Our nursery customers still spray weeds between rows of young trees with a hand lance, which is slow and wets the stems. We want an electric spraying barrow that one person walks behind, built to order for single growers.

1. About 25 a year, at a middle price.
2. Treat three alleys per pass, at 300 to 600 mm centres (600 to 1,200 mm between the outer two). One person changes the spacing in the field, without tools.
3. Spray a band at least 350 mm wide in wide alleys, and a narrower one in narrow alleys. Part overhanging foliage. Touching a stem must neither damage it nor wet it.
4. Low-volume herbicide, up to 30 litres per treated hectare at full speed, with the dose following ground speed. Allow for two more alleys later.
5. Carry two jerrycans, each 250 x 120 x 345 mm and up to 10 kg full.
6. 6 km/h on 48 V. Batteries lift out by hand, without tools.
7. Climb a 30% trailer ramp fully loaded, and hold there without power. A dead machine must still roll by hand.
8. Letting go stops the machine within 1 m from full speed on the level. A stop command or drive fault stops both driven sides and the spray.
9. An operator may lean on one grip with 400 N. Grips stand about 850 mm high, with at least 100 mm of adjustment.
10. At its narrowest setting it passes a 1.3 m gate. Dry mass about 100 kg.
11. It lives in rain, mud and herbicide.
12. We are a sheet-metal and welding shop. Dies and moulds can't be paid back at this number, and one fitter does the assembly.

---

**Three alleys, one gate**

Trees stand between the alleys, so nothing may join the wheels near the ground. A single motor with a through axle is out. I put a self-contained drive module in each outer alley, with a motor in the wheel hub, and join the two by a bar about 800 mm up. The middle alley is free for one castor. Without a castor the operator would have to balance the load, and a pair of castors would need alleys that the drive wheels already use. The castor sits under a spine that runs back to the handlebar. The cans ride in front of the wheels.

Each module hangs on a 120 mm sleeve that slides on the crossbar. For a track of 1,200 mm a plain bar would have to be 1,320 mm long, and the gate is 1,300. So the bar is shorter and each end telescopes. Closed, it measures 1,163 mm over its end caps. Two hand levers per sleeve push the 35 mm bar into the opposite corner and take up the 0.6 mm of play.

**What the wheels do to the frame**

With 20 kg of liquid I first reckon on 120 kg. A 30% ramp then asks 120 x 9.81 x 0.287 x 0.205 / 2 = 35 N m per wheel. A 550 W geared hub motor gives 65 N m rated and 110 peak at up to 80 rpm, which on a 205 mm tyre radius is 6.2 km/h. A spring-applied brake of 8 N m on the rotor, behind a 6.07:1 reducer, holds 48 N m at the wheel without current.

At peak torque a wheel pulls 110 / 0.205 = 537 N at the ground, 804 mm below the bar. That twists its half of the bar with up to 430 N m, or 99 MPa of shear in the plain wall of a 35 x 2 tube. At the edges of the stop-pin holes that makes about 4 x 99 = 396 MPa, above even S355's yield, so their fatigue life, and the bar's wall with it, has to be worked out before release. If both wheels grip that well, the spine sees up to 860 N m at the bar, and about 710 N m where the solid stub inside it ends. On a section modulus of 2,576 mm³ that is 276 MPa. S235 would yield, so the main load-bearing members are S355.

The axle plates take half the motor torque each, on flats 10 mm apart. In a 9.5 mm plate the edge pressure is 222 MPa, so these are S355 as well.

A lean of 400 N on the very end of a grip bends the 22.2 x 2 handlebar with 93 N m beside its cheek and twists it with 108 N m. Together that is 224 MPa, again in S355. The M10 lock bolt sits 38 mm from the tilt pivot and must resist 3.2 kN there. Two faces at a friction of 0.15 need 10.7 kN of bolt tension, and a welded sleeve keeps that from crushing the spine.

The castor post stands beside the spine in a cross clamp, so height and wheelbase are set separately. Two hand levers close the clamp on the spine. With 100 N at 60 mm each draws about 3.7 kN, so at a friction of 0.15 the post holds against 2.2 kN, twice what both wheels can pull. A slanted stub carries the swivel back under the spine, 30 mm past the centre line. Drilled rows of holes would be cheaper than a clamp, but they would set the height only in steps.

**Keeping spray off the stems**

At 6.2 km/h and a 400 mm band, a hood covers 41 m² a minute, so 30 L/ha means 124 mL/min. Even small fan nozzles commonly pass two or three times that. I use spinning-disc heads, fed by one peristaltic pump per hood. The tube is the only pump part that the herbicide touches, and pump speed sets the dose directly. A satellite receiver gives the ground speed. Five pumps are fitted and two are plugged for later.

Each head works under a trailing stainless hood, hinged at its front and hung on a chain. A rigid hood wide enough for a wide alley would hit stems in a narrow one, so each side is a hinged wing. With the wings out the hood is 468 mm wide, and folded it is 266. A leaf spring pushes the wing out with about 0.8 N m, rising to 2.2 folded, or 2.5 to 7 N at the tip. A vane inside the wing cuts into the fan as the wing folds, so the band narrows with the hood. For narrow alleys a hand knob, screwed into a nut in the roof, holds each wing in. The pointed housing noses and a six-sided castor guard part the foliage.

**One stop for everything**

Each module has its own 48 V pack, contactor and motor controller. Left alone, one side could stop while the other drove on and spun the machine. So each controller reports ready through a relay, and the run line of either side passes both relays and the stop button. The left run line also enables the 24 V converter for the spray. In normal stops the motors brake with 30 N m a wheel, because I estimate that the castor starts to lift at 40.

**Made without dies**

Housings, hoods and battery boxes are laser-cut and folded 304, which needs no paint to survive scraping and herbicide. The frame is sawn tube with jig-drilled holes, welded and powder-coated. Coated mild steel serves for the pump and supply boxes, which sit high and clean. The cross clamp is milled from aluminium, as a casting would need a pattern. Motors, tyres, pumps, heads, valves and cans are bought.

Open slots under the diagonal channels let a wheel go in from below and come out again for a puncture. The motor lead leaves the axle inboard of the plate and runs up inside the left channel to a plug. Signal and supply cables climb the legs and hang in loops under the bar, also with keyed plugs, so a module comes off whole. The fitter first bolts the spine to the crossbar, then slides each finished module onto the bar, pins its extension, hangs its hood and straps in its can. The centre leg with its hood, the castor, the handlebar, the boxes, the controller and the cables follow. Whether one fitter manages this alone, with the crossbar on a stand and each module rolled up on its wheel, will show on the first machine.

**Against the request**

- **Volume and price:** nothing needs a die or mould. The price isn't costed, and has to be before release.
- **Spacing:** met, 511 to 1,200 mm. At 1,200 only 30 mm of each sleeve still sits on the bar and the extension carries the rest, so that setting needs a load test.
- **No tools:** met. Below 800 mm the post must also go back 80 mm to clear the guard from the side hoods, and the wings must be held in. With plain screws both jobs would need tools, so the cross clamp has hand levers on the spine, and the wings have hand knobs. Whether one person can drag a loaded module along the bar is to be tried.
- **Band and stems:** I estimate 400 mm, to be tested. A hood that rides up more than about 2 degrees sprays wider than its wings, so the chains must be set to clear the soil. In the narrowest alleys the knobs make the hood rigid, 17 mm from the line of stems. Whether it, or a wing's 7 N, marks or wets a stem, how narrow the band gets and how well foliage parts all need field tests.
- **Dose:** 124 mL/min is within the 150 allowed per disc and the pump's 250. Accuracy is to be tested.
- **Two more alleys:** met in pumps and wiring only. The frame has no mounts for two more hoods yet, and these have to be worked out. The pumps are there. Three disc outputs would leave two of them without a head, so the driver board has five, and its box has two more cable entries, closed by blanking screws. Four pumps running, one starting, five discs and a valve draw 4 x 0.5 + 1.5 + 5 x 0.15 + 0.2 = 4.5 A, within the 5 A fuse.
- **Cans:** met, with 2.5 mm a side. A 10 kg can, centred 58 mm ahead of the nose's fold, bends the tray's two side walls with 98 x 58 / 552 = 10 MPa.
- **Speed and batteries:** 6.2 km/h is only 3% above the 6 asked, so it has to be measured loaded and on a low pack, and the motor's winding chosen to suit. The batteries are met: a finger frees the lid's catch and the pack lifts out.
- **Mass:** missed. My sum of the pieces is about 115 kg. With no cheap cure, would you accept that?
- **Ramp:** the torque suffices at that mass, with 39 N m needed against 65 driving and 48 holding, but only with the cans uphill. Whether the two drive tyres grip a wet ramp, climbing and standing, is to be tested with the modules in their new place.
- **Dead machine:** a lever on each hub releases its brake. The effort is to be tested.
- **Stopping:** 60 / 0.205 = 293 N on 135 kg stops it in 0.7 m, to be tested. Missed with the stop button, which lets the full 48 N m in and may raise the castor a little, unless the operator bears on the grips. Each drive module must reach further forward from the bar, wheel, housing and can together, by an amount to be worked out, so that the castor stays down, even nose-down on the ramp. That costs grip uphill.
- **Faults:** met for the stop button and for any fault that a controller reports, by the shared run lines. A break in one run line's own cable would by itself stop just that side. So, while the throttle is pressed, a controller whose run line is dead drops its ready signal, and that stops both. Each waits 0.3 s before it drives off, so that neither side starts alone. This has to be tested.
- **Lean:** met in the handlebar at 224 MPa, against a yield of 355. In the spine, at the shortest wheelbase and with the castor turned forward, it is about 140 MPa in bending. Peak drive is missed at the stub's weld to the 2 mm bar wall. Its 860 N m would be 334 MPa even in the spine's section, so it needs tie plates above and below. Their thickness and welds have to be worked out, with only 4 mm between the bar and the turning head of the centre leg.
- **Grip height:** met, about 780 to 920 mm.
- **Gate:** met, 1,163 mm.
- **Weather:** gaskets squeezed by 30% close the pump and supply boxes. The battery boxes have lid gaskets and drains, and the hubs lip seals. Rain, mud and herbicide are to be tested on them all. The levers' tips bite through the bar's coat, so its rust protection there has to be worked out.

A safe change of the post's height is missed. With its cap loosened, the post lets the spine drop by 243 mm, or slides out of a lifted machine after about 295 mm, so the fitter must support the machine whenever that cap is loosened. Slit collars above and below the clamp must limit the fall. Their width and screws have to be worked out, and a change of height will still need that support.

**Lifting castor, untied stub, falling post**

The longer reach of the drive modules, the stub's tie plates and the post's collars aren't in the model that follows yet. All three hold up its release, and so do the bar's stop-pin holes and the uncosted price.

design.py (build123d, millimetres) builds the pieces and their assembly, and ends with product, the parts list, where each made piece names the folder of its shop programs. Its other words: bodies: what moves as one, the first standing still; joins: how the copies of a body hold; joints: a tree, each at 0 in the pose drawn; stops: copies that meet at the end of a range; loops: pins that close a linkage; couples: gears, screws, belts and cables; rolls: how it runs on the floor; springs: their two ends; cables: drawn only; order: each copy with the way it comes from, and how far; show: about six seconds of the product at work; along: threaded on before the wire is fixed; slings: cloth or cord fast to two bodies; limbs: a latch, tab or flap that bends as part of its piece; carries: the load of its use; yearly: how many are made in a year; spec: the ratings, loads, sizes and flows of such a product; drives: what moves each axis; tools: tool points with their payload. Part 1 of 5:

FILE: design.py
"""Multi E-barrow: a walk-behind electric nursery sprayer with two hub-motor modules, a castor and three trailing hoods."""

from collections import defaultdict
from functools import cache
from math import acos, asin, atan2, cos, degrees, hypot, radians, sin, sqrt, tan

from build123d import *


# The machine's own frame: x from the crossbar toward the handlebar, y across the rows, z up the drive legs.

# Stock: sheet gauges with their inside bend radii, and square tube as (side, wall, corner radius)
THIN, SHEET, WALL, PLATE, LUG, HEAVY, FLAT_BAR, THICK = 1.52, 1.9, 2.66, 3.04, 4.76, 6.35, 8, 9.53
LEAF, STRIP = 0.61, 0.76  # hard spring strip
BEND_R = {LEAF: 2.5, STRIP: 3.2, THIN: 1.6, SHEET: 2, WALL: 3, PLATE: 4, FLAT_BAR: 18}
TUBE_20, TUBE_25, TUBE_30, TUBE_35, TUBE_40, TUBE_42 = (20, 2, 3), (25, 2, 3), (30, 2, 3), (35, 2, 4), (40, 2, 4), (42, 3.2, 6)
BAR = TUBE_35[0] / 2
CLEAR = {3: 3.4, 4: 4.5, 5: 5.5, 6: 6.6, 8: 9, 10: 11, 12: 12.5, 16: 16.5, 20: 20.5}
CLINCH = {3: (4.2, 6.3, 1.5), 4: (5.4, 7.9, 2), 5: (6.4, 8.7, 2), 6: (8.7, 11, 4)}  # shank, body, height
WELD_NUT_H = 6.5
PIN_PLAY = 0.3  # on each side of a tube between welded cheeks
SLIP, LEAD_IN = 0.4, 1.5  # on each side of what slides in between welded or bent walls; its screws draw the walls in

# Stance
PITCH = 4.2  # nose-down, as the post is set
SWIVEL = 30
HALF_TRACK, TRACK_OUT, SLEEVE_L = 515, 85, 120

# Crossbar and what is welded to it
BAR_Z, BAR_HALF = 792, HALF_TRACK + SLEEVE_L / 2 - LUG
EXTENSION_L, EXTENSION_SLOT, STOP_PIN_D, STOP_PIN_Y = 290, 9, 6, 390  # the bar's telescopic ends
GUIDE_SIDE, END_CAP_SIDE = 34.6, 38  # the guide runs in the sleeve; the cap can't pass it
SPINE_RISE = 2.5
STUB_SIDE, STUB_END, STUB_SCREWS = 30, 165, (100, 145)
ARM_Y, ARM_X, BOX_POST_H = 183, -185, 264
LEG_PIVOT = (-8, 745)

# Spine, in its own frame from the middle of the crossbar
SPINE_FROM, SPINE_TO, SPINE_HOLE_X = 45, 968, 76
UPRIGHT_X, UPRIGHT_TOP, UPRIGHT_HOLE_Z = 189, 141, 48
BRACE_X, LUG_X, LUG_EYE = 272, 400, (-28, -60)
LOCK_X, TILT_X, TILT_RANGE, SPINE_TIES = 914, 952, 35, (166, 480)
CRUSH_D, CRUSH_L = 16, TUBE_35[0] - 0.2  # sleeves through the spine, round the handlebar's bolts

# Handlebar, from its tilt bolt
HANDLE_D, HANDLE_WALL = 22.2, 2  # 7/8 inch, the standard of grips and controls
HANDLE_AT, HANDLE_HALF, HANDLE_REACH, HANDLE_R, HANDLE_DROOP = (36, 8), 255, 270, 55, 9
GRIP_L, GRIP_D, GRIP_ROWS = 118, 31, 12
CLAMP_BOLT_Z, PIPE_CLAMP_H, WAND_Z, WAND_SCREWS = 16.5, 18, -50, (-9, 9)  # pipe clamp DIN 3015, group 3

# Centre leg and its brace
KNEE, FOOT_Z, FOOT_D, SHIN_TOE = (-154, 341), 160, 24, 22
BRACE_ON_LEG, CLEVIS_L, CLEVIS_W = 224, 55, 26
BRACE_TUBE_L, BRACE_ROD_L, BRACE_NUT_AT = 280, 220, 20

# Drive leg; "down" is measured along the fork's slope from the foot of the leg
LEVER_Y, LEG_FOOT_Z, LEG_EYE_Z = 41, 500, 738
SLOPE, FORK_HALF, FORK_W, FORK_L, FORK_SCREWS = 51, 92, 35, 230, (121, 213)
YOKE_DOWN, YOKE_ACROSS = 18, -10  # so that all four walls of the leg land on the yoke
AXLE_DOWN, CHANNEL_FROM, CHANNEL_TO, CHANNEL_TIE = 375, 104, 508, 265

# Wheel housing
HOUSING_HALF, SKIRT_Z, DECK_Z = 64, 100, 438
DECK_FROM, DECK_TO, APRON_ANGLE, APRON_L = -392, -97, 40, 58
NOSE_X, NOSE_ANGLE, NOSE_FOOT_Z, NOSE_TIP_Z, TRAY_Z = -478, 46, 160, 181, 366
VALVE_HOLE, TRAY_SCREW, HOOD_PIVOT = (-155, 205), (-416, 387), (-14, 165)
AXLE_D, AXLE_FLATS, AXLE_SCREW, AXLE_PLATE_W = 16, 10, 42, 38  # hub axle M16 x 1.5 with flats
AXLE_SHOULDER, AXLE_END, AXLE_WASHER, AXLE_NUT = HOUSING_HALF - SLIP - THICK, 85, (25.4, 3.4), (24, 14.8)
AXLE_SLOT_W, AXLE_SEAT, LEAD_SLOT_W, LEAD_SLOT_L = 29, 1.7, 14, 66
LEAD_D, LEAD_EXIT, LEAD_STRAIGHT, LEAD_R = 7, 49, 20, 40  # the motor lead leaves the axle by its side and swings into the left channel in two arcs
LEAD_GUARD_T, LEAD_GUARD_ARC, TRIM_T, TRIM_FROM = 1.5, 40, 1.5, 28  # its guard and the trim in its slot
TRAY_FROM, TRAY_TO, TRAY_H, STRAP_X, ANCHOR_Z, ANCHOR_PITCH = -668, -398, 33, -520, 19, 48
ANCHOR_T, NOSE_SLOT, TIE_HALF = 1.5, (-456, -434, 363), 7

# Battery box
BOX_FROM, BOX_TO, BOX_HALF, BOX_H = -377, -105, 76.5, 186
BOX_SCREWS = [(x, y) for x in (-350, -132) for y in (-40, 40)]
BOX_DRAINS = [(BOX_FROM + 12, y) for y in (-71, 71)]  # at the low end, beside the deck
LID_FROM, LID_TO, LID_HALF, LID_H = -385, -100.5, 81.5, 53
LID_AXIS, LID_OPEN, HINGE_W, HINGE_SCREW = (-94, 572), 85, 52, (15, 19)
CATCH_W, CATCH_Z, CATCH_STUDS, CATCH_LIFT, LID_TAB = 28, 490, (-24, -8), 4, (16, 6)  # on the front
DIVIDER_X, DIVIDER_SCREW_X, DIVIDER_SCREWS = -211.5, -196, (22, 133)
MAIN_SWITCH, BOX_GLANDS = (-50, 97), ((-48, 30), (-16, 30), (48, 45))  # motor lead, supply and signals
MOTOR_PLUG_DOWN, MOTOR_PLUG_Y, MOTOR_PLUG_L = 116, -77, 44  # in the channel's mouth
PACK, PAD_T, BUFFER, BUFFER_T = (156, 145, 160), 6, 120, 4  # 13S5P of 18650 cells, bedded in foam
ESC, ESC_AT, ESC_EAR = (36, 76, 100), (-30, 92), 58  # on the divider: y, and height over the deck
RELAY_AT, RELAY_EAR, PACK_FUSES_AT, FUSES_EAR = (38, 107), 32, (36, 30), 26
FUSE_X, FUSE_TAB = 8, 14  # each fuse has a tab on either side of its block
RESISTOR_AT, RESISTOR_EAR, RESISTOR_LUG = (40, 56), 21, 9

# Wheels: 4.00-8 tyres on the standard 8 inch bead seat
DRIVE_R, CASTOR_R, BEAD_R, TYRE_HALF, RIM_HALF = 205, 197, 101.5, 50, 32
WELL_R, WELL_HALF, RIM_T, TYRE_VALVE_R, TYRE_VALVE_HOLE = 87, 10.5, 3, 93, 8.3  # the drop centre lets a bead over the flange
LUGS, TREAD_BLOCKS, SHOULDER_R = 14, 44, 42
SUN, PLANET = 28, 71  # teeth of module 1; sun and ring add up to 3 x 66, so three planets mesh at equal steps
RING = SUN + 2 * PLANET
GEAR_FROM, GEAR_TO = 14, 28
HUB_BOSS = {-1: 42, 1: 50.5}  # the lead's side and the release's
MAGNET_FROM, MAGNET_TO, BRAKE_T, BRAKE_GAP, LINING, ROTOR_WEB = -20, -9.5, 3, 0.3, (48, 62), 2.3
RELEASE_TURN, RELEASE_LIFT, RELEASE_ROD_D, RELEASE_PIN_D, RELEASE_PIN_Z, CAM_R = 13, 0.6, 5, 3, 46.7, 12.5

# Can
CAN_X, CAN_L, CAN_W, CAN_H, NECK_AT, NECK_TILT = -536, 250, 120, 345, (-96, 298), 28

# Hood, from the middle of its front edge, under the roof
HOOD_PITCH, HOOD_FRONT, HOOD_TAIL, HOOD_L, HOOD_BULGE = 9.5, 66, 129, 405, 25
HOOD_FRONT_H, PANEL_L, PANEL_H, LIP_H, SKIRT_H = 110, 86, 126, 12, 55
HOOD_EYE_X, CONDUIT_AT, HEAD_SCREWS = 410, (32, -34), ((62, 8), (103, 8))
WING_STOPS = (342, 73), (373, 73), (360, 36)  # the wing's knob: parked, holding it half in, and fully in
HEAD_X, HEAD_DROP, HEAD_TILT, HEAD_FAN, DISC_R, DISC_Z = 150, 52, 25, 90, 17, -14  # the fan lands between the wings' tips
HEAD_LAG = 40  # the shroud's window is turned back, as drops leave the rim along its tangent
EAR_HALF, EAR_L, EAR_X, EAR_HOLES, EAR_HOLE_D, LINK_X = 73, 38, -26, (-24, -38, -52), 8.4, -77
JOURNAL_D, JOURNAL_L, PIVOT_PAD = 12, 4.5, (26, 38)
WING_AXIS, WING_OPEN, WING_TOP, WING_R, WING_L, WING_TIP_H = 90, 19, -15.4, 306, 323, 40
WING_HINGE, RIVETS, WING_UPSTAND = (-100, -36), ((11, -46), (15, -68), (11, -90)), (260, 296)
WING_SPRING_W, WING_SPRING_BENDS, WING_SPRING_LEGS, WING_SPRING_FREE = (56, 16), (20, -50, 40), (25.2, 87, 7), 14
WING_SPRING_ROOT, WING_SHOE = (-24, -5), 103  # where the spring is clamped, and where it bears on the wing
VANE_X, VANE_Z, VANE_L, VANE_H, VANE_FOOT = 118, -88, 64, (20, 48), 22  # with the wing out, its tip stands at the fan's edge
EYE_H, EYE_BORE, EYE_WIRE = 18, 20, 8  # DIN 580 M8
CHAIN_WIRE, CHAIN_LINKS, CENTRE_LINKS = 3, 27, 22

# Post, swivel and castor, in the spine's frame
POST_X, POST_Y, POST_L, STUB_FALL, SWIVEL_Y = 699, -66, 620, 30, 30
POST_CAP_CHAMFER = 5
HEAD_D, HEAD_BORE, HEAD_L, HEAD_ABOVE_KNEE = 40, 28, 176, 70
TRAIL, RAKE, CROWN, CASTOR_FORK_W, CASTOR_FORK_HALF = 108, 28.5, 218, 40, 68
HEAD_FOOT, SPINDLE_D, COLLAR_D = 208, 19.98, 28  # 20 g6 for the bearings
HUB_HALF = 38
GUARD_FLAT, GUARD_ANGLE, GUARD_TOP, GUARD_FOOT = 172, 46, 96, -96
CLAMP_W, CLAMP_L, CLAMP_EAR, CLAMP_EAR_R, CLAMP_CAP, CLAMP_GAP, CLAMP_FILLET = 62, 74, 35, 10, 29, 1, 6.5

# Boxes: width, height, depth
PUMP_BOX, SUPPLY_BOX, BOX_LID_H, BOX_Z = (388, 181, 104), (296, 181, 81), 18, 966
LID_LAP, GASKET_T, GASKET_SET, LID_SPACER_D = 3.5, 6, 4.2, 10  # spacers stop the lid at 30% squeeze
LID_RISE = GASKET_SET + THIN
LID_SCREW_IN, BOX_LIP, BOX_BOLT_Z, SPACER_AT = 21, 34, 70, (100, 62)
PUMPS, PUMP_PITCH, PUMP_Z, PUMP_SCREW, PUMP_PORT, PUMP_TUBE_Z = 5, 75, -17, 26, 12, 24
ROW_PUMP = {"left": 2, "centre": 3, "right": 4}  # one pump to a hood; the outer two are for a fourth and a fifth row
PUMP_GLANDS, SUPPLY_GLANDS, GLAND_DEPTH = (-140, -105, -70, 70, 105, 140), (-112, -80, -48, -16, 16, 48, 80, 112), 32
SPARE_ENTRIES = (-35, 35)  # in the pump box, for the discs of a fourth and a fifth row
DRIVER_BOARD, KEY_BOARD, BOARD_T, BOARD_IN, STANDOFF_H = (170, 80), (110, 80), 1.6, 5, 8
PLUG_ROW, DISC_PLUG_X, VALVE_PLUG_X, CENTRE_PLUG_X, LINK_PLUG_X, PLUG_H = 32, 66, 50, 30, -28, 7  # on the driver board
KEY_PLUGS = {"link": (34, -32), "keypad": (12, -32), "display": (20, 32), "button": (-42, -4), "toggle": (-30, -32), "sounder": (-42, 22), "power": (44, 22), "sensor": (44, 8), "receiver": (44, -10)}
CONVERTER = (32, 74, 74)
CONVERTER_X, CONVERTER_EAR, FUSES_Y = -40, 46, 66
DIODES_X, DIODES_EAR, STRIP_XS, STRIP_EAR, STRIP_POLES, POLE_PITCH = -102, 15, (40, 80), 40, 8, 8
INTERLOCKS, INTERLOCK_EAR = ((104, -26), (104, 26)), 20
CABLE_PLUG_L = 56
VALVE_Y, VALVE_EAR = 120, 25
LEAD_PLUG, LEAD_PLUG_L, CHECK_VALVE, CHECK_VALVE_L = (29, 0, 555), 46, (30, 16, 590), 30  # behind each leg
CENTRE_PLUG, CENTRE_CHECK = (-8, 34, 548), (-8, 51, 560)

# Controller on its ball mount, in the spine's frame
CASE, CASE_FLANGE, CASE_AT, CASE_SCREW = (176, 178, 54), 16, (393, 128), (76, 98)
CASE_GASKET_T, CASE_GASKET_SET, WINDOW_T = 3, CLINCH[4][2], 2  # the back's clinch nuts stop the gasket at a third of squeeze
CASE_Y = -8
MOUNT_Z, BALL_D, BALL_H, MOUNT_SCREW, ARM_R = 110, 38.1, 36, 22, 23  # 1 1/2 inch ball mount
DISPLAY_AT, DISPLAY, KEYPAD_AT, KEYPAD = (34, 56), (46, 24), (32, -25), (58, 92)
BUTTON_AT, TOGGLE_AT, SOUNDER_Z, SIDE_TOGGLE_Z, SIDE_KNOBS, SIDE_GLAND_Z = (-50, -11), (-50, -58), 60, 62, (22, -20), -62

X, Y, Z = Vector(1, 0, 0), Vector(0, 1, 0), Vector(0, 0, 1)
SIDES = {"left": -1, "right": 1}


def at(origin, z=Z, x=None):
    """The place whose z, and x if it matters, point as given."""
    return Plane(origin=origin, x_dir=x, z_dir=z).location


def polar(length, angle):
    return length * cos(radians(angle)), length * sin(radians(angle))


def down_fork(down, across=0):
    """x and z of a point on the fork's slope."""
    run, rise = polar(1, SLOPE)
    return -down * run - across * rise, LEG_FOOT_Z - down * rise + across * run


def crest(section):
    """From a square tube's axis to the crest of its rounded corner."""
    side, _, r = section
    return (side / 2 - r) * sqrt(2) + r


AXLE, YOKE = down_fork(AXLE_DOWN), down_fork(YOKE_DOWN, YOKE_ACROSS)
LEAD_Y = FORK_HALF - SHEET - LEAD_D / 2 - 0.1  # tied against the channel's web
LEAD_TURN = degrees(acos(1 - (LEAD_Y - LEAD_EXIT) / (2 * LEAD_R)))
RELEASE_R = hypot(VALVE_HOLE[0] - AXLE[0], VALVE_HOLE[1] - AXLE[1])  # the release's finger cup swings behind the side plate's round hole
RELEASE_ANGLE = SLOPE - 90 - degrees(atan2(VALVE_HOLE[1] - AXLE[1], VALVE_HOLE[0] - AXLE[0])) + RELEASE_TURN / 2
LEG_LEAN = degrees(atan2(LEG_PIVOT[0] - KNEE[0], LEG_PIVOT[1] - KNEE[1]))
LEG_L = hypot(LEG_PIVOT[0] - KNEE[0], LEG_PIVOT[1] - KNEE[1])
HOOD_EDGE = THIN + BEND_R[THIN]
HOOD_FLARE = degrees(atan2(HOOD_TAIL - HOOD_FRONT, HOOD_L - HOOD_EDGE))
SKIRT_R = (HOOD_TAIL**2 + HOOD_BULGE**2) / (2 * HOOD_BULGE)
SKIRT_ARC = degrees(asin(HOOD_TAIL / SKIRT_R))
STUB_L = (SWIVEL_Y - POST_Y) / cos(radians(STUB_FALL))
CASTOR_TILT = radians(PITCH + SPINE_RISE)
BAR_HEIGHT = DRIVE_R - AXLE[0] * sin(radians(PITCH)) + (BAR_Z - AXLE[1]) * cos(radians(PITCH))
CASTOR_LEAN = asin(sin(CASTOR_TILT) * sin(radians(SWIVEL)))
CASTOR_HEIGHT = SHOULDER_R + (CASTOR_R - SHOULDER_R) * cos(CASTOR_LEAN) + (TYRE_HALF - SHOULDER_R) * sin(CASTOR_LEAN)
CASTOR_Z = (CASTOR_HEIGHT - BAR_HEIGHT - (POST_X - TRAIL * cos(radians(SWIVEL))) * sin(CASTOR_TILT)) / cos(CASTOR_TILT)  # the post is let down until the castor stands
POST_KNEE_Z = CASTOR_Z + HEAD_FOOT + HEAD_L - HEAD_ABOVE_KNEE


# ---------------------------------------------------------------- sketches and features that many pieces share


def outline(points, plane=Plane.XY):
    """A face through corners (x, y), or (x, y, radius) where they are rounded."""
    corners, edges, ends = [Vector(*p[:2]) for p in points], [], []
    for k, point in enumerate(points):
        here, radius = corners[k], point[2] if len(point) > 2 else 0
        back, on = (corners[k - 1] - here).normalized(), (corners[(k + 1) % len(points)] - here).normalized()
        half = acos(max(-1, min(1, back.dot(on)))) / 2
        reach = radius / tan(half) if radius else 0
        ends.append((here + back * reach, here + on * reach))
        if radius:
            edges.append(Edge.make_three_point_arc(ends[-1][0], here + (back + on).normalized() * (radius / sin(half) - radius), ends[-1][1]))
    edges += [Edge.make_line(a[1], b[0]) for a, b in zip(ends, ends[1:] + ends[:1]) if (a[1] - b[0]).length > 1e-6]
    return plane * Face(Wire.combine(edges)[0])


def oblong(x0, x1, y0, y1, r=0):
    return [(x0, y0, r), (x1, y0, r), (x1, y1, r), (x0, y1, r)]


def centred(width, height, r=0):
    return oblong(-width / 2, width / 2, -height / 2, height / 2, r)


def slab(points, thickness, plane=Plane.XY, mode=Mode.ADD):
    """Extrudes an outline from its plane."""
    extrude(outline(points, plane), amount=thickness, dir=plane.z_dir, mode=mode)


def turned(profile, plane=Plane.XY, mode=Mode.ADD):
    """Revolves a profile of (radius, height) about the plane's normal."""
    revolve(outline(profile, Plane(plane.origin, plane.x_dir, -plane.y_dir)), Axis(plane.origin, plane.z_dir), mode=mode)


def rod(d, start, end, spots=((0, 0),), plane=Plane.XY, mode=Mode.ADD):
    """Cylinders square to the plane, from start to end."""
    add([Solid.make_cylinder(d / 2, end - start, Plane(plane.from_local_coords((u, v, start)), plane.x_dir, plane.z_dir)) for u, v in spots], mode=mode)


def holes(d, spots=((0, 0),), plane=Plane.XY, start=-1, end=9):
    rod(d, start, end, spots, plane, Mode.SUBTRACT)


def slot(width, a, b, plane=Plane.XY):
    """A round-ended slot through a sheet, between two centres."""
    a, b = Vector(*a), Vector(*b)
    along = (b - a).normalized() * (width / 2)
    across = Z.cross(along)
    slab([(p.X, p.Y, width / 2) for p in (a - along - across, b + along - across, b + along + across, a - along + across)], 10, plane.offset(-1), Mode.SUBTRACT)


def corners(x, y):
    return [(u * x, v * y) for u in (-1, 1) for v in (-1, 1)]


def hexagon(flats):
    return [polar(flats / sqrt(3), 60 * k) for k in range(6)]


def fold(a, b, angle, t, plane=Plane.XY):
    """A bend along the edge a to b, which has the metal on its right; a positive angle folds up. Gives the flange's plane: x along the edge, y away from the bend."""
    a, b = plane.from_local_coords(a), plane.from_local_coords(b)
    along, up = (b - a).normalized(), plane.z_dir
    axis = Axis(a + up * (t + BEND_R[t] if angle > 0 else -BEND_R[t]), along if angle > 0 else -along)
    revolve(Face(Wire.make_polygon([a, b, b + up * t, a + up * t])), axis, abs(angle))
    return Plane(axis.position + (a - axis.position).rotate(Axis((0, 0, 0), axis.direction), abs(angle)), along, up.rotate(Axis((0, 0, 0), axis.direction), abs(angle)))


def pan(width, length, height, t, sides="NESW"):
    """A floor about the origin with walls folded up, by outside sizes. Gives each wall's outer plane: x from its middle, y from the floor's underside, z inward."""
    edge = t + BEND_R[t]
    u, v = width / 2 - edge * ("E" in sides), length / 2 - edge * ("N" in sides)
    u0 = -width / 2 + edge * ("W" in sides)
    slab(oblong(u0, u, -v, v), t)
    walls, lap = {}, BEND_R[t] - 0.2 if len(sides) > 2 else 0
    for name, a, b in (("N", (u0, v), (u, v)), ("E", (u, v), (u, -v)), ("S", (u, -v), (u0, -v)), ("W", (u0, -v), (u0, v))):
        if name in sides:
            wall, span = fold(a, b, 90, t), hypot(b[0] - a[0], b[1] - a[1])
            tall = (height[name] if isinstance(height, dict) else height) - edge
            slab([(0, 0), (span, 0), (span + lap, lap), (span + lap, tall), (-lap, tall), (-lap, lap)] if lap else oblong(0, span, 0, tall), t, wall)
            walls[name] = Plane(wall.from_local_coords((span / 2, -edge)), wall.x_dir, wall.z_dir)
    return walls


def square_tube(section, start, end, start_bevel=0, end_bevel=0):
    """Tube along x; a bevel moves its cut along x by tan(bevel) times z."""
    side, wall, r = section
    first = Plane.YZ.offset(start - side)
    slab(centred(side, side, r), end - start + 2 * side, first)
    if wall:
        slab(centred(side - 2 * wall, side - 2 * wall, r - wall), end - start + 2 * side, first, Mode.SUBTRACT)
    split(bisect_by=Plane((start, 0, 0), z_dir=(1, 0, -tan(radians(start_bevel)))), keep=Keep.TOP)
    split(bisect_by=Plane((end, 0, 0), z_dir=(1, 0, -tan(radians(end_bevel)))), keep=Keep.BOTTOM)


def cross_holes(d, places, way=Y, both=True):
    """Holes square to a tube along x, through both walls or only the one that faces that way."""
    holes(d, [(x, 0) for x in places], Plane((0, 0, 0), X, way), -40 if both else 0, 40)


# ---------------------------------------------------------------- frame: sawn tube and cut lugs, MIG welded

CUTS = {  # section, from, to, bevels
    "crossbar": (TUBE_35, -BAR_HALF, BAR_HALF, 0, 0),
    "bar_extension": (TUBE_30, BAR_HALF - EXTENSION_L, BAR_HALF, 0, 0),
    "spine_stub": ((STUB_SIDE, 0, 3), BAR / cos(radians(SPINE_RISE)), STUB_END, SPINE_RISE, 0),
    "box_arm": (TUBE_25, BAR, -ARM_X, 0, -45),
    "box_post": (TUBE_25, 0, BOX_POST_H, 45, 0),
    "spine": (TUBE_35, SPINE_FROM, SPINE_TO, 0, 0),
    "upright": (TUBE_25, BAR, UPRIGHT_TOP, 0, 0),
    "centre_leg": (TUBE_35, -18, LEG_L, 0, LEG_LEAN / 2),
    "centre_shin": (TUBE_35, 0, KNEE[1] - FOOT_Z + SHIN_TOE, -LEG_LEAN / 2, 0),
    "brace_tube": (TUBE_25, CLEVIS_L, CLEVIS_L + BRACE_TUBE_L, 0, 0),
    "brace_rod": (TUBE_20, CLEVIS_L, CLEVIS_L + BRACE_ROD_L, 0, 0),
    "sleeve": (TUBE_42, -SLEEVE_L / 2, SLEEVE_L / 2, 0, 0),
    "leg": (TUBE_40, round(YOKE[1]) + 6, BAR_Z - TUBE_42[0] / 2, 0, 0),
    "yoke": (TUBE_40, -FORK_HALF - SLIP, FORK_HALF + SLIP, 0, 0),
    "post": (TUBE_35, 0, POST_L, (90 - STUB_FALL) / 2, 0),
    "post_stub": (TUBE_35, 0, STUB_L - 8, (90 - STUB_FALL) / 2, -STUB_FALL),
}
SPACER_HOLE = 14.5
STUB_DROP = BAR - TUBE_35[1] - STUB_SIDE / 2  # the stub is drawn down onto the spine's lower wall
STUB_SHIFT = -STUB_DROP * tan(radians(SPINE_RISE))


@cache
def make_crossbar():
    with BuildPart() as part:
        square_tube(*CUTS["crossbar"])
        cross_holes(5, [-60], -Z, both=False)  # vent and drain
        cross_holes(STOP_PIN_D, [-STOP_PIN_Y, STOP_PIN_Y])
    return part.part


SLOT_ENDS = STOP_PIN_Y - TRACK_OUT + (EXTENSION_SLOT - STOP_PIN_D) / 2, STOP_PIN_Y


@cache
def make_bar_extension():
    """Slides out of the crossbar under the sleeve until its slot ends on the stop pin."""
    with BuildPart() as part:
        square_tube(*CUTS["bar_extension"])
        for wall in (-15, 8):
            slot(EXTENSION_SLOT, *((x, 0) for x in SLOT_ENDS), Plane.XY.offset(wall))
    return part.part


@cache
def make_extension_guide():
    with BuildPart() as part:
        slab(centred(GUIDE_SIDE, GUIDE_SIDE, TUBE_35[2]), LUG)
        holes(16)  # plug-welded to the cap through this hole, so that no bead lies in the sleeve's way
    return part.part


@cache
def make_extension_cap():
    with BuildPart() as part:
        slab(centred(END_CAP_SIDE, END_CAP_SIDE, 5), HEAVY)
    return part.part


@cache
def make_post_cap():
    with BuildPart() as part:
        slab(centred(TUBE_35[0], TUBE_35[0], POST_CAP_CHAMFER + 1), THICK)
        chamfer(part.edges().group_by(Axis.Z)[-1], POST_CAP_CHAMFER)
    return part.part


@cache
def make_tube_cap(section):
    with BuildPart() as part:
        slab(centred(section[0] - 1, section[0] - 1, section[2]), PLATE)
    return part.part


@cache
def make_spine_stub():
    with BuildPart() as part:
        square_tube(*CUTS["spine_stub"])
        cross_holes(8, STUB_SCREWS, Z)  # M8
        cross_holes(8.5, [SPINE_HOLE_X])
    return part.part


@cache
def make_box_arm():
    with BuildPart() as part:
        square_tube(*CUTS["box_arm"])
    return part.part


@cache
def make_box_post():
    with BuildPart() as part:
        square_tube(*CUTS["box_post"])
        for d, way in ((CLEAR[6], Z), (SPACER_HOLE, -Z)):  # a spacer goes through the far wall, so that the nut can't crush the tube
            cross_holes(d, [BOX_Z - BAR_Z + rise * BOX_BOLT_Z for rise in (-1, 1)], way, both=False)
    return part.part


@cache
def make_leg_lug():
    x, top = LEG_PIVOT[0], BAR_Z - BAR - LEG_PIVOT[1]
    with BuildPart() as part:
        slab([(-13 - x, top), (-17, -15, 12), (14, -15, 12), (13 - x, top)], LUG)
        holes(CLEAR[8])
    return part.part


@cache
def make_spine():
    with BuildPart() as part:
        square_tube(*CUTS["spine"])
        cross_holes(8.5, [SPINE_HOLE_X, BRACE_X])
        cross_holes(CRUSH_D, [LOCK_X, TILT_X])
        cross_holes(CLEAR[8], STUB_SCREWS, -Z, both=False)
    return part.part


@cache
def make_upright():
    with BuildPart() as part:
        square_tube(*CUTS["upright"])
        cross_holes(CLEAR[5], [UPRIGHT_HOLE_Z], Z)
        for d, way in ((CLEAR[5], Z), (SPACER_HOLE, -Z)):  # spacers as in the box posts
            cross_holes(d, [MOUNT_Z - MOUNT_SCREW, MOUNT_Z + MOUNT_SCREW], way, both=False)
    return part.part


@cache
def make_chain_lug():
    y, z = LUG_EYE
    with BuildPart() as part:
        slab([(-BAR, 12), (-BAR - 8, 12, 4), (y - 11, -15, 20), (y - 11, z - 11, 10.5), (-BAR, z - 11, 10.5)], LUG)
        holes(12, [LUG_EYE])
    return part.part


@cache
def make_handlebar():
    with BuildPart() as part:
        with BuildLine() as path:
            FilletPolyline((HANDLE_REACH, -HANDLE_HALF), (0, -HANDLE_HALF), (0, HANDLE_HALF), (HANDLE_REACH, HANDLE_HALF), radius=HANDLE_R)
        with BuildSketch(Plane.YZ.offset(HANDLE_REACH)):
            with Locations((-HANDLE_HALF, 0)):
                Circle(HANDLE_D / 2)
                Circle(HANDLE_D / 2 - HANDLE_WALL, mode=Mode.SUBTRACT)
        sweep(path=path.line)
    return part.part


@cache
def make_handlebar_cheek():
    reach = TILT_X - LOCK_X
    with BuildPart() as part:
        slab([(-56, 15, 12), (0, 26, 20), (HANDLE_AT[0], 22), (HANDLE_AT[0], -7), (-32, -43, 12), (-56, -20, 25)], LUG)
        holes(HANDLE_D + 0.1, [HANDLE_AT])
        holes(8.5)
        with BuildSketch():
            with BuildLine(mode=Mode.PRIVATE) as arc:
                CenterArc((0, 0), reach, 180, TILT_RANGE)
            SlotArc(arc.line.edge(), 10.3)
        extrude(amount=LUG, mode=Mode.SUBTRACT)
    return part.part


@cache
def make_switch_plate():
    with BuildPart() as part:
        slab(oblong(-16, 16, WAND_Z - 14, 30, 7), SHEET)
        holes(CLEAR[6], [(0, CLAMP_BOLT_Z), (0, -CLAMP_BOLT_Z)])
        holes(CLEAR[4], [(x, WAND_Z) for x in WAND_SCREWS])
    return part.part


@cache
def make_centre_leg():
    with BuildPart() as part:
        square_tube(*CUTS["centre_leg"])
        cross_holes(8.5, [0, BRACE_ON_LEG])
    return part.part


@cache
def make_centre_shin():
    with BuildPart() as part:
        square_tube(*CUTS["centre_shin"])
        cross_holes(FOOT_D, [KNEE[1] - FOOT_Z])  # the foot is welded into both walls; the open end drains
    return part.part


FOOT_HALF, FOOT_TAP = EAR_HALF - PLATE - 0.5, 16


@cache
def make_centre_foot():
    r = FOOT_D / 2
    with BuildPart() as part:
        turned([(0, -FOOT_HALF), (r - 1, -FOOT_HALF), (r, 1 - FOOT_HALF), (r, FOOT_HALF - 1), (r - 1, FOOT_HALF), (0, FOOT_HALF)])
        holes(6, start=FOOT_HALF - FOOT_TAP, end=FOOT_HALF)  # M6, for the shoulder screws
        holes(6, start=-FOOT_HALF, end=FOOT_TAP - FOOT_HALF)
    return part.part


BRACE_CORNER = Vector(0, -1, -1).normalized()


@cache
def make_brace_tube():
    with BuildPart() as part:
        square_tube(*CUTS["brace_tube"])
        cross_holes(8.5, [CLEVIS_L + BRACE_TUBE_L - BRACE_NUT_AT], BRACE_CORNER, both=False)
    return part.part


@cache
def make_brace_rod():
    with BuildPart() as part:
        square_tube(*CUTS["brace_rod"])
    return part.part


@cache
def make_clevis():
    """One of the two cheeks that are welded to a tube's end."""
    edge, half = PLATE + BEND_R[PLATE], CLEVIS_W / 2
    flat, eye = BAR + PIN_PLAY + PLATE - edge, CLEVIS_L - edge
    with BuildPart() as part:
        slab(oblong(-half, half, 0, flat), PLATE)
        cheek = fold((-half, flat), (half, flat), 90, PLATE)
        slab([(0, 0), (CLEVIS_W, 0), (CLEVIS_W, eye + half, half), (0, eye + half, half)], PLATE, cheek)
        holes(8.5, [(half, eye)], cheek)
    return part.part


# ---------------------------------------------------------------- drive module

LEVER_WAY = Vector(1, 0, 1).normalized()


@cache
def make_sleeve():
    with BuildPart() as part:
        square_tube(*CUTS["sleeve"])
        cross_holes(8.5, [-LEVER_Y, LEVER_Y], Vector(0, -1, 1).normalized(), both=False)
    return part.part


def leg_cope(reach):
    """The yoke's two upper faces and the corner between them, seen along the yoke in the leg's own x and z."""
    half, _, r = TUBE_40[0] / 2, *TUBE_40[1:]
    profile = [(-half, half, r), (reach, half, 0), (reach, -reach, 0), (-half, -reach, 0)]
    return [(*down_fork(YOKE_DOWN + u, YOKE_ACROSS + v)[::-1], radius) for u, v, radius in profile]


@cache
def make_leg():
    with BuildPart() as part:
        square_tube(*CUTS["leg"])
        slab(leg_cope(30), 2 * TUBE_40[0], Plane.XZ.offset(-TUBE_40[0]), Mode.SUBTRACT)
        cross_holes(10.5, [LEG_EYE_Z], Z, both=False)
    return part.part


@cache
def make_yoke():
    with BuildPart() as part:
        square_tube(*CUTS["yoke"])
        cross_holes(5, [0], -Z, both=False)  # vent
    return part.part


@cache
def make_fork_arm():
    half = FORK_W / 2
    (x0, y0), _, _, (x1, y1) = [(YOKE_DOWN + u, YOKE_ACROSS + v) for u, v in corners(TUBE_40[0] / 2, TUBE_40[0] / 2)]
    with BuildPart() as part:
        slab([(x0, y0, 4), (x1, y0, 4), (CHANNEL_FROM, -half), (FORK_L, -half, 7), (FORK_L, half, 7), (x1 + 12, half, 60), (x1 - 12, y1), (x0, y1, 4)], LUG)
        holes(CLEAR[8], [(x, 0) for x in FORK_SCREWS])
    return part.part


@cache
def make_side_plate(side):
    """Drawn in x and z of the machine; the nose of each folds toward the other's."""
    nose = (HOUSING_HALF - 0.01 - BEND_R[WALL] * (1 - cos(radians(NOSE_ANGLE)))) / sin(radians(NOSE_ANGLE))
    tall = TRAY_Z - NOSE_FOOT_Z
    with BuildPart() as part:
        slab([(0, SKIRT_Z, 30), (0, 360, 70), (-92, DECK_Z, 8), (-380, DECK_Z, 8), (-428, 482, 10), (-442, DECK_Z, 5), (NOSE_X, DECK_Z, 5),
              (NOSE_X, NOSE_FOOT_Z), (-430, 126, 150), (-358, SKIRT_Z, 60)], WALL)
        slab([(0, 0), (tall, 0), (tall, nose), (NOSE_TIP_Z - NOSE_FOOT_Z, nose)], WALL, fold((NOSE_X, NOSE_FOOT_Z), (NOSE_X, TRAY_Z), side * NOSE_ANGLE, WALL))
        slot(AXLE_SLOT_W, down_fork(AXLE_DOWN + AXLE_SEAT), down_fork(CHANNEL_TO + 40))  # the axle's washer seats in its end and lines the screw holes up
        if side < 0:
            slot(LEAD_SLOT_W, down_fork(AXLE_DOWN - LEAD_SLOT_L), AXLE)  # the motor lead's way into the channel
        slot(4, (-425, 447), (-425, 461))
        slot(4, *((x, NOSE_SLOT[2]) for x in NOSE_SLOT[:2]))
        holes(37, [VALVE_HOLE])
        holes(20, [(-370, 414)])
        holes(CLEAR[8], [(-50, 350), (-50, 318), HOOD_PIVOT])
        holes(CLEAR[6], [down_fork(AXLE_DOWN, way * AXLE_SCREW) for way in (-1, 1)])
        holes(CLEAR[5], [TRAY_SCREW])
    return part.part


@cache
def make_channel(side):
    """Stiffens the side plate, bridges its axle slot and takes the fork arm."""
    edge = SHEET + BEND_R[SHEET]
    flat, depth = FORK_W / 2 - edge, FORK_HALF - HOUSING_HALF - WALL - edge
    slant = side * flat / tan(radians(SLOPE))
    with BuildPart() as part:
        slab([(CHANNEL_FROM, -flat), (CHANNEL_TO + slant, -flat), (CHANNEL_TO - slant, flat), (CHANNEL_FROM, flat)], SHEET)
        slab(oblong(0, CHANNEL_TO - slant - CHANNEL_FROM, 0, depth), SHEET, fold((CHANNEL_FROM, flat), (CHANNEL_TO - slant, flat), 90, SHEET))
        slab(oblong(0, CHANNEL_TO + slant - CHANNEL_FROM, 0, depth), SHEET, fold((CHANNEL_TO + slant, -flat), (CHANNEL_FROM, -flat), 90, SHEET))
        holes(CLEAR[8], [(x, 0) for x in FORK_SCREWS])
        holes(4, [(CHANNEL_TIE, -TIE_HALF), (CHANNEL_TIE, TIE_HALF)])  # for a tie round the motor lead
    return part.part


@cache
def make_deck():
    half = HOUSING_HALF - SHEET - BEND_R[SHEET] - 0.5
    with BuildPart() as part:
        slab(oblong(DECK_FROM, DECK_TO, -HOUSING_HALF, HOUSING_HALF), SHEET)
        slab(oblong(0, 2 * HOUSING_HALF, 0, 60), SHEET, fold((DECK_FROM, -HOUSING_HALF), (DECK_FROM, HOUSING_HALF), -90, SHEET))
        apron = fold((DECK_TO, half), (DECK_TO, -half), -APRON_ANGLE, SHEET)
        slab(oblong(0, 2 * half, 0, APRON_L), SHEET, apron)
        lip = fold((0, APRON_L), (2 * half, APRON_L), APRON_ANGLE, SHEET, apron)
        slab([(0, 0), (2 * half, 0), (2 * half, 24, 6), (0, 24, 6)], SHEET, lip)
        for a, b in (((0, 12), (0, APRON_L - 8)), ((2 * half, APRON_L - 8), (2 * half, 12))):
            ear, wide = fold(a, b, 90, SHEET, apron), APRON_L - 20
            slab([(0, 0), (wide, 0), (wide, 36, 16), (0, 36, 16)], SHEET, ear)
            holes(CLEAR[6], [(wide / 2, 20)], ear)
        for u in (half - 30, half + 30):
            slot(7, (u, 18), (u, 40), apron)
        holes(CLINCH[6][0], BOX_SCREWS)
    return part.part


@cache
def make_axle_plate():
    """Takes half the motor's torque on the axle's flats: 222 MPa at the peak. The chamfer leads it in between the side plates."""
    with BuildPart() as part:
        slab(centred(2 * AXLE_SCREW + 24, AXLE_PLATE_W, 12), THICK)
        chamfer(part.edges().group_by(Axis.Z)[-1], LEAD_IN)
        with BuildSketch():
            Circle(AXLE_D / 2 + 0.1)
            Rectangle(AXLE_FLATS + 0.15, 2 * AXLE_D, mode=Mode.INTERSECT)
        extrude(amount=THICK, mode=Mode.SUBTRACT)
        holes(6, [(-AXLE_SCREW, 0), (AXLE_SCREW, 0)], end=THICK)  # M6
    return part.part


TRAY_X = (TRAY_FROM + TRAY_TO) / 2


@cache
def make_can_tray():
    with BuildPart() as part:
        walls = pan(TRAY_TO - TRAY_FROM, 2 * HOUSING_HALF, TRAY_H, THIN, "NSW")
        holes(CLINCH[5][0], [(TRAY_SCREW[0] - TRAY_X, TRAY_SCREW[1] - TRAY_Z)], Plane.XZ, -70, 70)
        holes(5, [(STRAP_X - TRAY_X + way * ANCHOR_PITCH / 2, ANCHOR_Z) for way in (-1, 1)], Plane.XZ, -70, 70)  # for clinch studs, which leave the can's side flush
        holes(10, [(-110, 0)])  # drain
    return part.part


BOX_X, LID_X, LID_TOP = (BOX_FROM + BOX_TO) / 2, (LID_FROM + LID_TO) / 2, DECK_Z + BOX_H + LID_RISE


@cache
def make_battery_box():
    with BuildPart() as part:
        walls = pan(BOX_TO - BOX_FROM, 2 * BOX_HALF, BOX_H, THIN, "EW")
        holes(CLINCH[5][0], [(way * HINGE_SCREW[0], LID_AXIS[1] - DECK_Z - HINGE_SCREW[1]) for way in (-1, 1)], walls["E"])
        holes(CLEAR[16], [(-y, z) for y, z in (MAIN_SWITCH, *BOX_GLANDS)], walls["E"])
        holes(4, [(0, CATCH_Z + u - DECK_Z) for u in CATCH_STUDS], walls["W"])  # for clinch studs
        holes(CLEAR[6], [(x - BOX_X, y) for x, y in BOX_SCREWS])
        holes(4, [(x - BOX_X, y) for x, y in BOX_DRAINS])
    return part.part


@cache
def make_battery_side():
    edge = THIN + BEND_R[THIN]
    with BuildPart() as part:
        slab([(BOX_FROM, 0, edge), (BOX_TO, 0, edge), (BOX_TO, BOX_H), (BOX_FROM, BOX_H)], THIN)
        holes(CLEAR[4], [(DIVIDER_SCREW_X, z) for z in DIVIDER_SCREWS])
    return part.part


DIVIDER_H, DIVIDER_FOOT = 160, 4
DIVIDER_STUDS = [(y + way * u, z + way * v) for (y, z), u, v in ((ESC_AT, 0, ESC_EAR), (RELAY_AT, 0, RELAY_EAR), (PACK_FUSES_AT, FUSES_EAR, 0), (RESISTOR_AT, RESISTOR_EAR, 0)) for way in (-1, 1)]


@cache
def make_divider():
    middle = DIVIDER_FOOT + DIVIDER_H / 2
    with BuildPart() as part:
        pan(2 * (BOX_HALF - SLIP), DIVIDER_H, 26, THIN, "EW")
        holes(CLINCH[4][0], [(z - middle, DIVIDER_SCREW_X - DIVIDER_X) for z in DIVIDER_SCREWS], Plane.YZ, -80, 80)
        holes(4, [(y, z - middle) for y, z in DIVIDER_STUDS])  # for clinch studs, which leave the pack's side flush
    return part.part


@cache
def make_battery_lid():
    """Its skirt and corner seams lie outside the gasket."""
    wide, reach = LID_TAB
    with BuildPart() as part:
        walls = pan(LID_TO - LID_FROM, 2 * LID_HALF, LID_H, THIN)
        holes(CLINCH[5][0], [(way * HINGE_SCREW[0], LID_TOP - LID_AXIS[1] - HINGE_SCREW[1]) for way in (-1, 1)], walls["E"])
        slab([(0, 0), (wide, 0), (wide, reach, 2), (0, reach, 2)], THIN, fold((-wide / 2, LID_H), (wide / 2, LID_H), -90, THIN, walls["W"]))  # the catch's tab
    return part.part


@cache
def make_battery_gasket():
    """Drawn free; the box's rim and the pack's handle sink into it."""
    edge = THIN + BEND_R[THIN] + 0.1
    with BuildPart() as part:
        slab(centred(LID_TO - LID_FROM - 2 * edge, 2 * (LID_HALF - edge), 1), GASKET_T)
    return part.part


CATCH_CRANK, CATCH_LEGS, CATCH_RAMP = 12, (52, 42, 16), 30  # degrees, and the three legs beyond its foot


@cache
def make_lid_catch():
    """From its root up the box's front. The lid's tab rides down the ramp and snaps into the window; a finger pulls the ramp out."""
    slant, upright, ramp = CATCH_LEGS
    with BuildPart() as part:
        slab([(CATCH_STUDS[0] - 8, -CATCH_W / 2, 4), (0, -CATCH_W / 2), (0, CATCH_W / 2), (CATCH_STUDS[0] - 8, CATCH_W / 2, 4)], STRIP)
        holes(CLEAR[4], [(u, 0) for u in CATCH_STUDS])
        crank = fold((0, CATCH_W / 2), (0, -CATCH_W / 2), CATCH_CRANK, STRIP)
        slab(oblong(0, CATCH_W, 0, slant), STRIP, crank)
        stem = fold((0, slant), (CATCH_W, slant), -CATCH_CRANK, STRIP, crank)
        slab(oblong(0, CATCH_W, 0, upright), STRIP, stem)
        ledge = LID_TOP - LID_H - BEND_R[THIN] - CATCH_Z - stem.origin.X + 0.1
        slab(oblong(CATCH_W / 2 - LID_TAB[0] / 2 - 1, CATCH_W / 2 + LID_TAB[0] / 2 + 1, ledge - 6, ledge, 0.5), STRIP, stem, Mode.SUBTRACT)
        slab([(0, 0), (CATCH_W, 0), (CATCH_W, ramp, 6), (0, ramp, 6)], STRIP, fold((0, upright), (CATCH_W, upright), CATCH_RAMP, STRIP, stem))
    return part.part


PACK_X = (BOX_FROM + THIN + DIVIDER_X) / 2


@cache
def make_battery_pad():
    with BuildPart() as part:
        slab(centred(PACK[0], PACK[1] - 15, 6), PAD_T)  # clear of the drains
        holes(14, [(x - PACK_X, y) for x, y in BOX_SCREWS[:2]])
    return part.part


@cache
def make_battery_buffer():
    with BuildPart() as part:
        slab(centred(BUFFER, BUFFER, 6), BUFFER_T)
    return part.part


# ---------------------------------------------------------------- hoods: folded stainless sheet, TIG welded


def hood_side(side):
    """The outer face of the hood's side: x toward the tail, y out of it for the right side, z up."""
    return Pos(HOOD_EDGE, side * HOOD_FRONT) * Rot(0, 0, side * HOOD_FLARE) * Pos(0, side * HOOD_EDGE)

@cache
def make_hood_roof():
    run, r = hypot(HOOD_L - HOOD_EDGE, HOOD_TAIL - HOOD_FRONT), BEND_R[THIN]
    wall = [(0, 0), (run, 0), (run, LIP_H), (PANEL_L, LIP_H), (PANEL_L, PANEL_H, 2), (-1, HOOD_FRONT_H, 2), (-1, 1)]
    with BuildPart() as part:
        with BuildSketch():
            with BuildLine():
                Polyline((HOOD_L, HOOD_TAIL), (HOOD_EDGE, HOOD_FRONT), (HOOD_EDGE, -HOOD_FRONT), (HOOD_L, -HOOD_TAIL))
                ThreePointArc((HOOD_L, -HOOD_TAIL), (HOOD_L + HOOD_BULGE, 0), (HOOD_L, HOOD_TAIL))
            make_face()
        extrude(amount=THIN, dir=Z)
        slab([(0, 0), (2 * HOOD_FRONT, 0), (2 * HOOD_FRONT + 1, 1), (2 * HOOD_FRONT + 1, HOOD_FRONT_H), (-1, HOOD_FRONT_H), (-1, 1)], THIN,
             fold((HOOD_EDGE, -HOOD_FRONT), (HOOD_EDGE, HOOD_FRONT), -90, THIN))
        right = fold((HOOD_EDGE, HOOD_FRONT), (HOOD_L, HOOD_TAIL), -90, THIN)
        slab(wall, THIN, right)
        holes(4.1, [(WING_AXIS - u, -z - r) for u, z in RIVETS], right)
        left = fold((HOOD_L, -HOOD_TAIL), (HOOD_EDGE, -HOOD_FRONT), -90, THIN)
        slab([(run - u, *rest) for u, *rest in wall], THIN, left)
        holes(4.1, [(run - WING_AXIS + u, -z - r) for u, z in RIVETS], left)
        holes(CLEAR[8], [(HOOD_EYE_X, 0)])
        holes(CLEAR[20], [CONDUIT_AT])
        holes(CLEAR[5], HEAD_SCREWS[1:])
        slot(CLEAR[5], (HEAD_SCREWS[0][0], -2), (HEAD_SCREWS[0][0], 36))
        holes(CLINCH[5][0], [(x, way * y) for x, y in WING_STOPS for way in (-1, 1)])
    return part.part


SKIRT_HOLES, SKIRT_HOLE_Z = (-5.8, 5.8), -26  # degrees round the skirt


@cache
def make_hood_skirt():
    with BuildPart() as part:
        revolve(outline(oblong(SKIRT_R - THIN, SKIRT_R, -SKIRT_H, 0), Plane.XZ.rotated((0, 0, -SKIRT_ARC))), Axis.Z, 2 * SKIRT_ARC)
        for angle in SKIRT_HOLES:
            holes(CLEAR[8], [(0, SKIRT_HOLE_Z)], Plane.YZ.rotated((0, 0, angle)), SKIRT_R - 5, SKIRT_R + 1)
    return part.part


@cache
def make_hood_bracket():
    edge, tall = PLATE + BEND_R[PLATE], EAR_HOLES[0] - EAR_HOLES[-1] + 28
    flat = EAR_HALF - edge
    with BuildPart() as part:
        slab(centred(tall, 2 * flat), PLATE)
        for way in (-1, 1):
            ear = fold((-way * tall / 2, way * flat), (way * tall / 2, way * flat), 90, PLATE)
            slab([(0, 0), (tall, 0), (tall, EAR_L - edge, 8), (0, EAR_L - edge, 8)], PLATE, ear)
            holes(EAR_HOLE_D, [(tall / 2 + z - EAR_HOLES[1], -EAR_X - edge) for z in EAR_HOLES], ear)
    return part.part


@cache
def make_hood_link():
    top, foot = EAR_HOLES[0], EAR_HOLES[-1]
    with BuildPart() as part:
        slab([(LINK_X - 13, top + 13, 12), (LINK_X - 13, top - 12, 11), (EAR_X - 14, top - 20, 8), (EAR_X - 11, foot - 12, 8), (EAR_X + 13, foot - 12, 8), (EAR_X + 13, top + 13, 8)], PLATE)
        holes(EAR_HOLE_D, [(EAR_X, top), (EAR_X, foot)])
        holes(JOURNAL_D + 0.4, [(LINK_X, top)])
    return part.part


@cache
def make_pivot_pad():
    wide, tall = PIVOT_PAD
    with BuildPart() as part:
        slab(oblong(-wide / 2, wide / 2, -wide / 2, tall - wide / 2, 7), SHEET)
        holes(CLEAR[8])
    return part.part


BUSH_SHOULDER = EAR_HALF - HOUSING_HALF - WALL - SHEET - 0.7
WHEEL_SPACER_L = CASTOR_FORK_HALF - FLAT_BAR - HUB_HALF - SLIP
CRUSH = [(CRUSH_D / 2 - 1.6, 0), (CRUSH_D / 2 - 0.1, 1.5), (CRUSH_D / 2 - 0.1, CRUSH_L - 1.5), (CRUSH_D / 2 - 1.6, CRUSH_L)]  # the welds lie in the chamfers, dressed flush
PROFILES = {  # turned pieces: the outside as (radius, height), and the bore
    "pivot_bush": ([(11.5, 0), (12, 0.5), (12, BUSH_SHOULDER), (JOURNAL_D / 2, BUSH_SHOULDER), (JOURNAL_D / 2, BUSH_SHOULDER + JOURNAL_L - 0.3), (JOURNAL_D / 2 - 0.3, BUSH_SHOULDER + JOURNAL_L)], 8.2),
    "wheel_spacer": ([(9, 0), (9, WHEEL_SPACER_L - 1), (8, WHEEL_SPACER_L)], 12.2),
    "box_spacer": ([(7, 0), (7, TUBE_25[0] - 0.5), (6.5, TUBE_25[0])], CLEAR[6]),
    "lid_spacer": ([(LID_SPACER_D / 2, 0), (LID_SPACER_D / 2, GASKET_SET)], CLEAR[6]),
    "crush_sleeve": (CRUSH, 10.5),
    "pivot_sleeve": (CRUSH, 8.5),
    "spindle_cap": ([(19, 0), (19, 3), (18, 4), (11.5, 4), (11.5, 5)], 8.5),
}


@cache
def make_ring(name):
    profile, bore = PROFILES[name]
    with BuildPart() as part:
        turned([(bore / 2, 0), *profile, (bore / 2, profile[-1][1])])
    return part.part


WING_SET = 1  # the wall's outer face beyond the hinge's axis
WING_LAP = 16  # the end flap reaches behind the skirt
WING_RELIEF = 10  # room for the punch in the tip's corner


@cache
def make_wing(side):
    """About its hinge, x along its wall. The upstand meets the roof's lip when it is out, the wall's tip the skirt when it is in."""
    r = BEND_R[THIN]
    wall_y, upstand = WING_SET - HOOD_EDGE, WING_SET - THIN + r
    lean = lambda u, v: (u * cos(radians(WING_OPEN)) + v * sin(radians(WING_OPEN)), v * cos(radians(WING_OPEN)) - u * sin(radians(WING_OPEN)))
    root, tip, inner, start = (20, wall_y), (WING_R, wall_y), lean(WING_R, upstand), lean(24, upstand)
    run, chord, tall = WING_R - root[0], hypot(tip[0] - inner[0], tip[1] - inner[1]), PANEL_H + WING_TOP
    with BuildPart() as part:
        slab([root, tip, inner, start], THIN)
        wall = fold(root, tip, -90, THIN)
        slab([(0, 0), (run, 0), (WING_L - root[0], 0, 4), (WING_L - root[0], WING_TIP_H, 4), (4 - root[0], tall, 2), (4 - root[0], 0)], THIN, wall)
        holes(4.1, [(u - root[0], WING_TOP - THIN - r - z) for u, z in RIVETS], wall)
        relieved = tuple(a + (b - a) * WING_RELIEF / chord for a, b in zip(tip, inner))
        end = chord - WING_RELIEF
        slab([(0, 0), (end, 0), (end, 0.5), (end + WING_LAP, 0.5), (end + WING_LAP, WING_TIP_H), (-WING_RELIEF, WING_TIP_H), (-WING_RELIEF, 0.5), (0, 0.5)], THIN, fold(relieved, inner, -90, THIN))
        slab(oblong(0, WING_UPSTAND[1] - WING_UPSTAND[0], 0, 10), THIN, fold(lean(WING_UPSTAND[1], upstand), lean(WING_UPSTAND[0], upstand), 90, THIN))
        if side < 0:
            mirror(about=Plane.XZ, mode=Mode.REPLACE)
    return part.part


@cache
def make_wing_vane():
    """Its foot is welded inside the wing's wall. As the wing folds, the blade cuts into the fan and keeps its edge inside the wall; what it catches drips off its low tip, within the band."""
    foot, tip = VANE_H
    blade = VANE_L - THIN - BEND_R[THIN]
    with BuildPart() as part:
        slab([(0, -foot / 2), (VANE_FOOT, -foot / 2, 3), (VANE_FOOT, foot / 2, 3), (0, foot / 2)], THIN)
        slab([(0, 0), (foot, 0), (foot, 6), ((foot + tip) / 2, blade, 3), ((foot - tip) / 2, blade, 3), (0, 6)], THIN, fold((0, -foot / 2), (0, foot / 2), 90, THIN))
    return part.part


HINGE_MIDDLE = sum(WING_HINGE) / 2
SPRING_HOLES = [(-u, z - HINGE_MIDDLE) for u, z in RIVETS]


@cache
def make_wing_spring():
    """Clamped on the hinge's fixed leaf, cranked past the knuckle; its shoe pushes the wing out with 0.8 N m, folded with 2.2."""
    (root, tip), (crank, arm, shoe), (heel, start) = WING_SPRING_W, WING_SPRING_LEGS, WING_SPRING_ROOT
    with BuildPart() as part:
        slab([(heel, -root / 2, 3), (start, -root / 2), (start, root / 2), (heel, root / 2, 3)], LEAF)
        holes(4.1, SPRING_HOLES)
        first = fold((start, root / 2), (start, -root / 2), WING_SPRING_BENDS[0], LEAF)
        slab(oblong(0, root, 0, crank), LEAF, first)
        second, waist = fold((0, crank), (root, crank), WING_SPRING_BENDS[1], LEAF, first), (root - tip) / 2
        slab([(0, 0), (root, 0), (root - waist, arm), (waist, arm)], LEAF, second)
        slab([(0, 0), (tip, 0), (tip, shoe, 3), (0, shoe, 3)], LEAF, fold((waist, arm), (root - waist, arm), WING_SPRING_BENDS[2], LEAF, second))
    return part.part


@cache
def make_spring_clamp():
    """Covers the spring's root, so that the strip bends over its whole width at this tumbled edge and not at the rivet holes."""
    half = WING_SPRING_W[0] / 2 + 1
    with BuildPart() as part:
        slab(oblong(*WING_SPRING_ROOT, -half, half, 1), SHEET)
        holes(4.1, SPRING_HOLES)
    return part.part


HEAD_EARS, HANGER_HALF, HEAD_NIPPLE = 33, 41, (-36, 0, -26)
HEAD_SEAT = Pos(HEAD_X, 0, -HEAD_DROP) * Rot(0, HEAD_TILT, 0)


@cache
def make_head_bracket():
    """Its shelf slopes to the tail, so that the head throws down and back."""
    edge, start, web = THIN + BEND_R[THIN], HEAD_SCREWS[0][0] - 12, HEAD_SCREWS[1][0] + 14
    half, wide, r = HANGER_HALF, 2 * HANGER_HALF, BEND_R[THIN]
    tall = HEAD_DROP - edge - (r + (HEAD_X - web - edge - r) * sin(radians(HEAD_TILT))) / cos(radians(HEAD_TILT))
    with BuildPart() as part:
        slab([(start, -half, 4), (web, -half), (web, half), (start, half, 4)], THIN)
        holes(CLINCH[5][0], HEAD_SCREWS)
        drop = fold((web, half), (web, -half), -90, THIN)
        slab(oblong(0, wide, 0, tall), THIN, drop)
        shelf = fold((0, tall), (wide, tall), 90 - HEAD_TILT, THIN, drop)
        centre = shelf.to_local_coords(HEAD_SEAT.position + Z * THIN).Y
        slab([(0, 0), (wide, 0), (wide, centre + 22, 10), (0, centre + 22, 10)], THIN, shelf)
        slot(12, (half, centre), (half, centre + 40), shelf)
        holes(CLEAR[4], [(half + way * HEAD_EARS, centre) for way in (-1, 1)], shelf)
    return part.part


# ---------------------------------------------------------------- post, swivel and castor


@cache
def make_post():
    with BuildPart() as part:
        square_tube(*CUTS["post"])
        cross_holes(4, [60], Y, both=False)  # vent
    return part.part


COPE = Plane((STUB_L, 0, 0), Y, (-sin(radians(STUB_FALL)), 0, cos(radians(STUB_FALL))))


@cache
def make_post_stub():
    with BuildPart() as part:
        square_tube(*CUTS["post_stub"])
        holes(HEAD_D, plane=COPE, start=-60, end=60)
    return part.part


SEAT_D, SEAT_L = 31.98, 7  # 32 N7, for bearing 6804


@cache
def make_head_tube():
    r, seat, bore = HEAD_D / 2, SEAT_D / 2, HEAD_BORE / 2
    end = [(bore, SEAT_L), (seat, SEAT_L), (seat, 0.5), (seat + 0.5, 0), (r - 0.5, 0), (r, 0.5)]
    with BuildPart() as part:
        turned(end + [(u, HEAD_L - v) for u, v in reversed(end)])
    return part.part


SPINDLE_FOOT = (CROWN - TRAIL * sin(radians(RAKE))) / cos(radians(RAKE)) - HEAD_FOOT
SPINDLE_TOP, SPINDLE_TAP = HEAD_L + 0.3, 24  # the cap seats on the spindle and leaves the bearings free
SPINDLE = [(COLLAR_D / 2, -2), (11.5, -2), (11.5, 0), (SPINDLE_D / 2, 0), (SPINDLE_D / 2, SPINDLE_TOP - 0.5), (SPINDLE_D / 2 - 0.5, SPINDLE_TOP)]
